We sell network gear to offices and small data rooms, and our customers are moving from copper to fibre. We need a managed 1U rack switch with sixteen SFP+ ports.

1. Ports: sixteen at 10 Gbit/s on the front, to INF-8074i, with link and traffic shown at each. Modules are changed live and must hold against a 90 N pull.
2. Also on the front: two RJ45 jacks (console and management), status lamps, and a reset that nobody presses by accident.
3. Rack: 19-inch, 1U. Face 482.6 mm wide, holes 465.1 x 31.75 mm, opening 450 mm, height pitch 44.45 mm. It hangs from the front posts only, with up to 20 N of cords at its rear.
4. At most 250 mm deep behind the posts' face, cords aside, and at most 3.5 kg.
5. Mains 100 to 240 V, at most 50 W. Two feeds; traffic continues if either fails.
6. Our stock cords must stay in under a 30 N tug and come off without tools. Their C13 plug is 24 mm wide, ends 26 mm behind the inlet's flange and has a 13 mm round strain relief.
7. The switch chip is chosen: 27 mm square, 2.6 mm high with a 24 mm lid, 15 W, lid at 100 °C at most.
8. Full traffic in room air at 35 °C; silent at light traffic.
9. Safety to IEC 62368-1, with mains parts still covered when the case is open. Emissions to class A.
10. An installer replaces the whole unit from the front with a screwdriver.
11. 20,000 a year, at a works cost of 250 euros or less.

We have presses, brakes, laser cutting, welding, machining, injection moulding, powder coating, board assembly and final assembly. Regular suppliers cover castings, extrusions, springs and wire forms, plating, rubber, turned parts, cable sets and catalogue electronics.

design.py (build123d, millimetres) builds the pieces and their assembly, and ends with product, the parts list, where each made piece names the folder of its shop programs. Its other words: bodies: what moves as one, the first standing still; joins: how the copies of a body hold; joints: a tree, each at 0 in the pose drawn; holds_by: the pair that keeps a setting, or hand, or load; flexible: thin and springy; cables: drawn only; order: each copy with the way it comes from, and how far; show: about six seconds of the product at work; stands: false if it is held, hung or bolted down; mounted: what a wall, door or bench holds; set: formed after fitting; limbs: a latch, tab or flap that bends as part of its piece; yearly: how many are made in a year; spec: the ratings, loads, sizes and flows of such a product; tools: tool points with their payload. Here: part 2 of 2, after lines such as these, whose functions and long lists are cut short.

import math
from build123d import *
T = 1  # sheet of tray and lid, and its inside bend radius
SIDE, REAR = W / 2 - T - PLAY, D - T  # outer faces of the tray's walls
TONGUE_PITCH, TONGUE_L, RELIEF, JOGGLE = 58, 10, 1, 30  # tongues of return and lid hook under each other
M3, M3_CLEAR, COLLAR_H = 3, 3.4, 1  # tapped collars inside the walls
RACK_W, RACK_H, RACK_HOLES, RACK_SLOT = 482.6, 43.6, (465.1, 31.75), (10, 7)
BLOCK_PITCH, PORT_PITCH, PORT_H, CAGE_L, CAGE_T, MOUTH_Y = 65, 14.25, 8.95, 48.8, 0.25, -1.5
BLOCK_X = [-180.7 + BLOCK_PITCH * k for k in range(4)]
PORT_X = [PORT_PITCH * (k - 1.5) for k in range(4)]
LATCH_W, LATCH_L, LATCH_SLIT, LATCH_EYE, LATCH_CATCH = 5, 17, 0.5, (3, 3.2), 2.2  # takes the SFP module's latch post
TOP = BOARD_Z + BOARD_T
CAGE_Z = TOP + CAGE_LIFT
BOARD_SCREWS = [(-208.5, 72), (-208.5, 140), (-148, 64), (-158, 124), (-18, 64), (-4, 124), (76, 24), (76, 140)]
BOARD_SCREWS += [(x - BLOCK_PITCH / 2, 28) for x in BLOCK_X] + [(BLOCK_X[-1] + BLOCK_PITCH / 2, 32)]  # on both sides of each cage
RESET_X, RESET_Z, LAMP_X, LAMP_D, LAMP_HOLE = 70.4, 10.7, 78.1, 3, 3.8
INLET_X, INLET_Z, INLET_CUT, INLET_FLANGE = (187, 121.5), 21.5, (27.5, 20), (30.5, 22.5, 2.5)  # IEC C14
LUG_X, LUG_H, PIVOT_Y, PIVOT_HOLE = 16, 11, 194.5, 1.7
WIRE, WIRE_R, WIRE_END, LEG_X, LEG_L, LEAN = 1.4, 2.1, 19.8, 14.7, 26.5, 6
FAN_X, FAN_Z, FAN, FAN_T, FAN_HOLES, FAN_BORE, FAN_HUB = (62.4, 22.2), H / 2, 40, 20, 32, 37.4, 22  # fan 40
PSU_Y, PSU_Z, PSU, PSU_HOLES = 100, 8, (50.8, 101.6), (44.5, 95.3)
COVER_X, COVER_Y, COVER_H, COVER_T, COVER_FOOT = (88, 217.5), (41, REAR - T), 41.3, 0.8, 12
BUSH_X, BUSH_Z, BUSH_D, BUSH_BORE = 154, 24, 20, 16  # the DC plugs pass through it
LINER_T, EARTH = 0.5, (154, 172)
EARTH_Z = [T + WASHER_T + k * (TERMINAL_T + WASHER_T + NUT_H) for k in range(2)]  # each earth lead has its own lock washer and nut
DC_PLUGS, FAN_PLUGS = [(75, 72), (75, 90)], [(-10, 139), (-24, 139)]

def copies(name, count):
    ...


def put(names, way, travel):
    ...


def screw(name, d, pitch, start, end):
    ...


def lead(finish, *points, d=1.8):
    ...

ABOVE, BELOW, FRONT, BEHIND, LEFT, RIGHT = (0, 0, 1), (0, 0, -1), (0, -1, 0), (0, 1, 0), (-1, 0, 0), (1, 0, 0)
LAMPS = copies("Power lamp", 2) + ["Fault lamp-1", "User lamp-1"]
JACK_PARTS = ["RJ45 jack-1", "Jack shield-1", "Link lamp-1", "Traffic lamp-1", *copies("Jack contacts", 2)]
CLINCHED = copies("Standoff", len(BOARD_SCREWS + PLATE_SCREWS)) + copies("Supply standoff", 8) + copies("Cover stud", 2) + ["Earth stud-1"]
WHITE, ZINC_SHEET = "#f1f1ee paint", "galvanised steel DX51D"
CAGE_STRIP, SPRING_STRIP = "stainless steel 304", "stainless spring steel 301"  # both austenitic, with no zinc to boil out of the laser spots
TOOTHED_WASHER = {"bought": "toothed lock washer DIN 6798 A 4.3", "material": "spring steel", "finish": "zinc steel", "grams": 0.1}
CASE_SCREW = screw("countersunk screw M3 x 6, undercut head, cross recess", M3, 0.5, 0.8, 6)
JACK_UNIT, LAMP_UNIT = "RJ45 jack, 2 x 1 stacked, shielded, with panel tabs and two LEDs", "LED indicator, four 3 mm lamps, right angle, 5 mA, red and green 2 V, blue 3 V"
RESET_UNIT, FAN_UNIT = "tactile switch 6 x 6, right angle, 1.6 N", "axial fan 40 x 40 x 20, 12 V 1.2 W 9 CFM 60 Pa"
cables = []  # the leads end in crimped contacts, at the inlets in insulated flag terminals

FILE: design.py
for k, (x, (dc_x, dc_y), (plug_x, plug_y), fan_x) in enumerate(zip(INLET_X, DC_PLUGS, FAN_PLUGS, FAN_X)):
    way, tabs, plug_top = 1 - 2 * k, REAR - 24, PSU_Z + 12
    cables.append(lead("green and yellow plastic", ((x, tabs, INLET_Z + 2), FRONT), ((x - way * 6, tabs - 8, 13), BELOW), ((EARTH[0] + way * 15, EARTH[1], EARTH_Z[k] + 1.7), (-way, 0, 0)), d=2.3))
    for pole, mains, low in ((-1, "blue plastic", "black plastic"), (1, "brown plastic", "black plastic")):
        cables.append(lead(mains, ((x + pole * 7, tabs, INLET_Z - 2), FRONT), ((x + pole * 5, PSU_Y + 53, 27), FRONT), ((x + pole * 4, PSU_Y + 46, plug_top), BELOW)))
        bush = (BUSH_X + way * 1.2, COVER_Y[0], BUSH_Z + pole * 1.2)
        cables.append(lead(low, ((x + pole * 2, PSU_Y - 46, plug_top), ABOVE), ((BUSH_X + way * 8, PSU_Y - 48, 26 + pole), (-way, 0, 0)), (bush, FRONT),
                           ((125, 29 - 2.2 * k, 26 + pole), LEFT), ((80 - 4 * k, 45, 32 + pole), BEHIND), ((dc_x, dc_y + pole * 2.1, TOP + 20), BELOW)))
    for pole, colour in ((-1.5, "black"), (-0.5, "red"), (0.5, "yellow"), (1.5, "blue")):  # return, 12 V, speed sense, speed control
        cables.append(lead(f"{colour} plastic", ((fan_x - 17, REAR - T - FAN_T, 37 - pole * 1.2), FRONT), ((fan_x - 20, plug_y + 10, 37 - pole * 1.2), FRONT),
                           ((plug_x + 12, plug_y - 4 * k, 32 - pole * 1.2), LEFT), ((plug_x + pole * 2.54, plug_y, TOP + 13), BELOW), d=1.2))

product = {
    "name": "1U rack switch with sixteen SFP+ ports",
    "yearly": 20000,
    "pieces": {
        "Tray": {"folder": "tray", "material": ZINC_SHEET, "finish": WHITE},
        "Lid": {"folder": "lid", "material": ZINC_SHEET, "finish": WHITE},
        "Rack ear": {"folder": "rack_ear", "material": ZINC_SHEET, "finish": WHITE},
        "Supply cover": {"folder": "supply_cover", "material": ZINC_SHEET, "finish": "zinc steel"},
        "Liner": {"folder": "liner", "material": "PC V0", "finish": "black plastic"},
        "Main board": {"folder": "main_board", "material": "FR4", "finish": "green circuit board"},
        "Cage shell": {"folder": "cage_shell", "material": CAGE_STRIP, "finish": "nickel"},
        "Cage floor": {"folder": "cage_floor", "material": SPRING_STRIP, "finish": "nickel"},
        "Cage divider": {"folder": "cage_divider", "material": CAGE_STRIP, "finish": "nickel"},
        "Cage spring fingers": {"folder": "cage_fingers", "material": SPRING_STRIP, "finish": "nickel", "flexible": True},
        "Floor spring fingers": {"folder": "floor_fingers", "material": SPRING_STRIP, "finish": "nickel", "flexible": True},
        "Light pipes": {"folder": "light_pipes", "material": "PC", "finish": "clear", "set": True},
        "Cold plate": {"folder": "cold_plate", "material": "aluminium 1050-H14", "finish": "nickel"},
        "Heat sink": {"folder": "heat_sink", "material": "aluminium 6063-T6", "finish": "nickel"},
        "Plate spring": {"folder": "plate_spring", "material": "stainless steel 304", "finish": "stainless steel"},
        "Cord retainer": {"folder": "cord_retainer", "material": "stainless steel 304", "finish": "stainless steel", "flexible": True},  # spring-hard wire, sprung outward into its lugs
        "SFP connector": {"bought": "SFP+ host connector, 20 contacts at 0.8, two locating posts", "material": "LCP V0", "finish": "black plastic", "grams": 0.8},
        "RJ45 jack": {"bought": JACK_UNIT, "material": "PBT V0", "finish": "black plastic", "grams": 8},
        "Jack shield": {"bought": JACK_UNIT, "material": "brass", "finish": "nickel", "grams": 4, "flexible": True},  # its tabs are springs
        "Jack contacts": {"bought": JACK_UNIT, "material": "phosphor bronze", "finish": "gold", "grams": 0.2},
        "Link lamp": {"bought": JACK_UNIT, "material": "epoxy", "finish": "#217a38 plastic", "grams": 0.02},
        "Traffic lamp": {"bought": JACK_UNIT, "material": "epoxy", "finish": "#77775f plastic", "grams": 0.02},
        "Lamp holder": {"bought": LAMP_UNIT, "material": "PA6 V0", "finish": "black plastic", "grams": 1.2},
        "Power lamp": {"bought": LAMP_UNIT, "material": "epoxy", "finish": "#27409a plastic", "grams": 0.1},
        "Fault lamp": {"bought": LAMP_UNIT, "material": "epoxy", "finish": "#9a2518 plastic", "grams": 0.1},
        "User lamp": {"bought": LAMP_UNIT, "material": "epoxy", "finish": "#217a38 plastic", "grams": 0.1},
        "Reset switch": {"bought": RESET_UNIT, "material": "PA6", "finish": "black plastic", "grams": 0.5},
        "Reset button": {"bought": RESET_UNIT, "material": "PA6", "finish": "black plastic", "grams": 0.05},
        "DC connector": {"bought": "wire-to-board header with plug, 2 poles at 4.2, 9 A", "material": "PA6 V0", "finish": "white plastic", "grams": 3},
        "Fan connector": {"bought": "wire-to-board header with plug, 4 poles at 2.54, 1 A", "material": "PA6 V0", "finish": "white plastic", "grams": 1},
        "Switch chip": {"bought": "Ethernet switch chip with processor, BGA 27 x 27, 1 V 15 W", "material": "copper lid on laminate", "finish": "nickel", "grams": 7},
        "Gap pad": {"bought": "thermal gap pad 24 x 24 x 1, 6 W/mK, self-adhesive", "material": "silicone", "finish": "grey rubber", "grams": 1.6},
        "Heat pipe": {"bought": "heat pipe 6 x 180, sintered wick", "material": "copper", "finish": "copper", "grams": 18},
        "Fan frame": {"bought": FAN_UNIT, "material": "PBT-GF30 V0", "finish": "black plastic", "grams": 16},
        "Fan rotor": {"bought": FAN_UNIT, "material": "PBT-GF30 V0", "finish": "dark grey plastic", "grams": 11},
        "Mains inlet": {"bought": "IEC appliance inlet C14, 10 A 250 V, snap-in", "material": "PA6 V0", "finish": "black plastic", "grams": 11},
        "Power supply": {"bought": "open frame power supply 100-240 V to 24 V, 2.5 A, 60 W, with fuse", "material": "circuit board", "finish": "green circuit board", "grams": 120},
        "Grommet": {"bought": "rubber grommet for a 20 mm hole, bore 16", "material": "rubber", "finish": "black rubber", "grams": 1.1},
        "Earth stud": {"bought": "STUD M4x12"},
        "Toothed washer": TOOTHED_WASHER,
        "Earth terminal": {"bought": "crimp ring terminal M4, 0.5-1.5 mm2", "material": "copper, tinned", "finish": "tin", "grams": 0.6},
        "Earth nut": {"bought": "ISO4032 M4"},
        "Cover stud": {"bought": "STUD M4x8"},
        "Cover washer": TOOTHED_WASHER,
        "Cover nut": {"bought": "ISO4032 M4"},
        "Standoff": {"bought": "STANDOFF M3x5"},
        "Supply standoff": {"bought": "STANDOFF M3x8"},
        "Board screw": {"bought": "ISO7045 M3x5"},
        "Supply screw": {"bought": "ISO7045 M3x5"},
        "Cover screw": CASE_SCREW,
        "Sink screw": {"bought": "ISO4762 M3x10", "finish": "zinc steel"},
        "Shoulder screw": screw("heat sink shoulder screw 5 x 17, M3, cross recess", M3, 0.5, 0, 5.5),
        "Fan screw": screw("self-tapping fan screw 3.9 x 10, countersunk, cross recess", 3.9, -1.3, 0.8, 10),
        "Lid screw": CASE_SCREW,
        "Ear screw": CASE_SCREW,
    },
    "bodies": {
        "case": ["Tray-1"],
        "retainer 1": ["Cord retainer-1"], "retainer 2": ["Cord retainer-2"],
        "rotor 1": ["Fan rotor-1"], "rotor 2": ["Fan rotor-2"],
        "button": ["Reset button-1"],
    },
    "joins": [
        *[[name, "Tray-1", "press"] for name in CLINCHED],  # self-clinching
        *[[name, "Tray-1", "snap"] for name in copies("Mains inlet", 2)],
        *[[name, "Main board-1", "press"] for name in copies("Cage shell", 4) + copies("Cage divider", 12)],
        *[[name, "Main board-1", "stake"] for name in copies("Light pipes", 4)],
        *[[name, "Main board-1", "solder"] for name in copies("SFP connector", 16) + copies("DC connector", 2) + copies("Fan connector", 2)
          + ["Switch chip-1", "Jack shield-1", "Lamp holder-1", "Reset switch-1"]],
        *[[f"{piece}-{k}", f"Cage shell-{k}", "weld"] for k in range(1, 5) for piece in ("Cage spring fingers", "Cage floor")],  # spots of a pulsed laser, not seams
        *[[f"Floor spring fingers-{k}", f"Cage floor-{k}", "weld"] for k in range(1, 5)],  # a spot at each finger's root
        *[[name, f"Cage {piece}-{k // 3 + 1}", "weld"] for k, name in enumerate(copies("Cage divider", 12)) for piece in ("floor", "shell")],  # laser spots through the floor and at the tabs
        *[[pipe, other, "solder"] for pipe in copies("Heat pipe", 2) for other in ("Cold plate-1", "Heat sink-1")],  # tin-bismuth, which the sealed pipes bear
        *[[name, "Lamp holder-1", "press"] for name in LAMPS],  # sold seated in their holder
        *[[name, "RJ45 jack-1", "press"] for name in JACK_PARTS[2:]],  # and these in the jack's body
        ["Liner-1", "Tray-1", "glue"],  # self-adhesive film
        ["Gap pad-1", "Cold plate-1", "glue"],
    ],
    "joints": [
        *[{"name": f"retainer {k}", "type": "hinge", "on": "case", "moves": f"retainer {k}", "at": [x, PIVOT_Y, INLET_Z], "axis": LEFT,
           "range": [0, 180 + 2 * LEAN], "holds_by": [f"Cord retainer-{k}", "Tray-1"]} for k, x in enumerate(INLET_X, 1)],
        *[{"name": f"fan {k}", "type": "hinge", "on": "case", "moves": f"rotor {k}", "at": [x, REAR, FAN_Z], "axis": BEHIND} for k, x in enumerate(FAN_X, 1)],
        {"name": "reset", "type": "slide", "on": "case", "moves": "button", "at": [RESET_X, 3, RESET_Z], "axis": BEHIND, "range": [0, 0.25]},
    ],
    "limbs": [{"name": f"latch {4 * b + k + 1}", "of": floor, "box": [[x - LATCH_W / 2 - 0.2, -1, -1], [x + LATCH_W / 2 + 0.2, LATCH_L - 1, 1.5]],
               "at": [BLOCK_X[b] + x, MOUTH_Y + LATCH_L - 1, CAGE_Z + CAGE_T / 2], "axis": RIGHT, "range": [0, 6]}
              for b, floor in enumerate(copies("Cage floor", 4)) for k, x in enumerate(PORT_X)],
    "cables": cables,

    "order": [
        {"put": ["Tray-1"]},
        put(CLINCHED, BELOW, 12),
        *[{"group": f"cage {k}", "steps": [
            {"put": [f"Cage floor-{k}"]},
            put(copies("Cage divider", 3 * k)[-3:], ABOVE, 12),
            put([f"Cage shell-{k}"], ABOVE, 15),
            put([f"Cage spring fingers-{k}"], ABOVE, 12),
            put([f"Floor spring fingers-{k}"], BELOW, 5),
        ]} for k in range(1, 5)],
        {"group": "board", "steps": [
            {"put": ["Main board-1"]},
            put(copies("SFP connector", 16) + ["Switch chip-1"], ABOVE, 10),
            put(copies("DC connector", 2) + copies("Fan connector", 2), ABOVE, 10),
            put(JACK_PARTS, ABOVE, 10),
            put(["Lamp holder-1", *LAMPS], ABOVE, 10),
            put(["Reset switch-1", "Reset button-1"], ABOVE, 10),
            *[put([f"@cage {k}"], ABOVE, 15) for k in range(1, 5)],
            put(copies("Light pipes", 4), ABOVE, 20),
        ]},
        {"put": ["@board"], "path": [[0, 4, 0], [0, 0, 3], [0, 26, 0], [0, 0, 45]]},
        put(copies("Board screw", len(BOARD_SCREWS)), ABOVE, 10),
        put(copies("Mains inlet", 2), BEHIND, 30),
        *[put([name], ABOVE, 12) for name in ("Toothed washer-1", "Earth terminal-1", "Toothed washer-2", "Earth nut-1", "Earth terminal-2", "Toothed washer-3", "Earth nut-2")],
        put(["Liner-1"], ABOVE, 45),
        put(copies("Power supply", 2), ABOVE, 45),
        put(copies("Supply screw", 8), ABOVE, 10),
        {"group": "cover", "steps": [{"put": ["Supply cover-1"]}, put(["Grommet-1"], FRONT, 5)]},
        put(["@cover"], ABOVE, 45),
        put(copies("Cover screw", 2), BEHIND, 10),
        put(copies("Cover washer", 2), ABOVE, 10),
        put(copies("Cover nut", 2), ABOVE, 10),
        {"group": "cooler", "steps": [{"put": ["Cold plate-1"]}, put(copies("Heat pipe", 2), ABOVE, 10), put(["Heat sink-1"], BEHIND, 10), put(["Gap pad-1"], BELOW, 5)]},
        put(["@cooler"], ABOVE, 45),
        put(copies("Plate spring", 4), ABOVE, 10),
        put(copies("Shoulder screw", 4), ABOVE, 25),
        put(copies("Sink screw", 4), BEHIND, 40),
        *[{"put": [f"Fan frame-{k}", f"Fan rotor-{k}"], "path": [[0, -4, 0], [0, 0, 45]]} for k in (1, 2)],
        put(copies("Fan screw", 4), BEHIND, 10),
        {"put": ["Lid-1"], "path": [[0, TONGUE_L + 2, 0], [0, 0, 45]]},
        put(copies("Lid screw", 3), BEHIND, 10),
        put(["Lid screw-4"], LEFT, 10),
        put(["Lid screw-5"], RIGHT, 10),
        put(copies("Cord retainer", 2), BEHIND, 20),
        put(["Rack ear-1"], LEFT, 10),
        put(copies("Ear screw", 8)[:4], LEFT, 10),
        put(["Rack ear-2"], RIGHT, 10),
        put(copies("Ear screw", 8)[4:], RIGHT, 10),
    ],
    "show": [
        {"move": {"retainer 1": 100, "retainer 2": 100}, "seconds": 1.5},
        {"light": True, "seconds": 1},
        {"move": {"fan 1": 2160, "fan 2": 2160}, "seconds": 3, "steady": True},
        {"move": {"reset": 0.25, "latch 1": 5}, "seconds": 0.3},
        {"move": {"reset": 0, "latch 1": 0}, "seconds": 0.3},
    ],
    "stands": False,
    "mounted": copies("Rack ear", 2),
    "spec": {
        "size": [RACK_W, None, None], "grams": 2970, "volts": 230, "watts": 44,
        "mates": [["Rack ear-1", "rack 19 1U"], ["Cage shell-1", "SFP cage"], ["RJ45 jack-1", "RJ45 jack"], ["Mains inlet-1", "C14"], ["Tray-1", "fan 40 seat"]],
        "swap": {"pull": FRONT, "grip": "Rack ear-1", "tools": True},
        "air": {"in": FRONT, "watts": 29, "rise": 15},  # the chip's 15 W leave by the outside sink; air also enters at both sides
    },
}
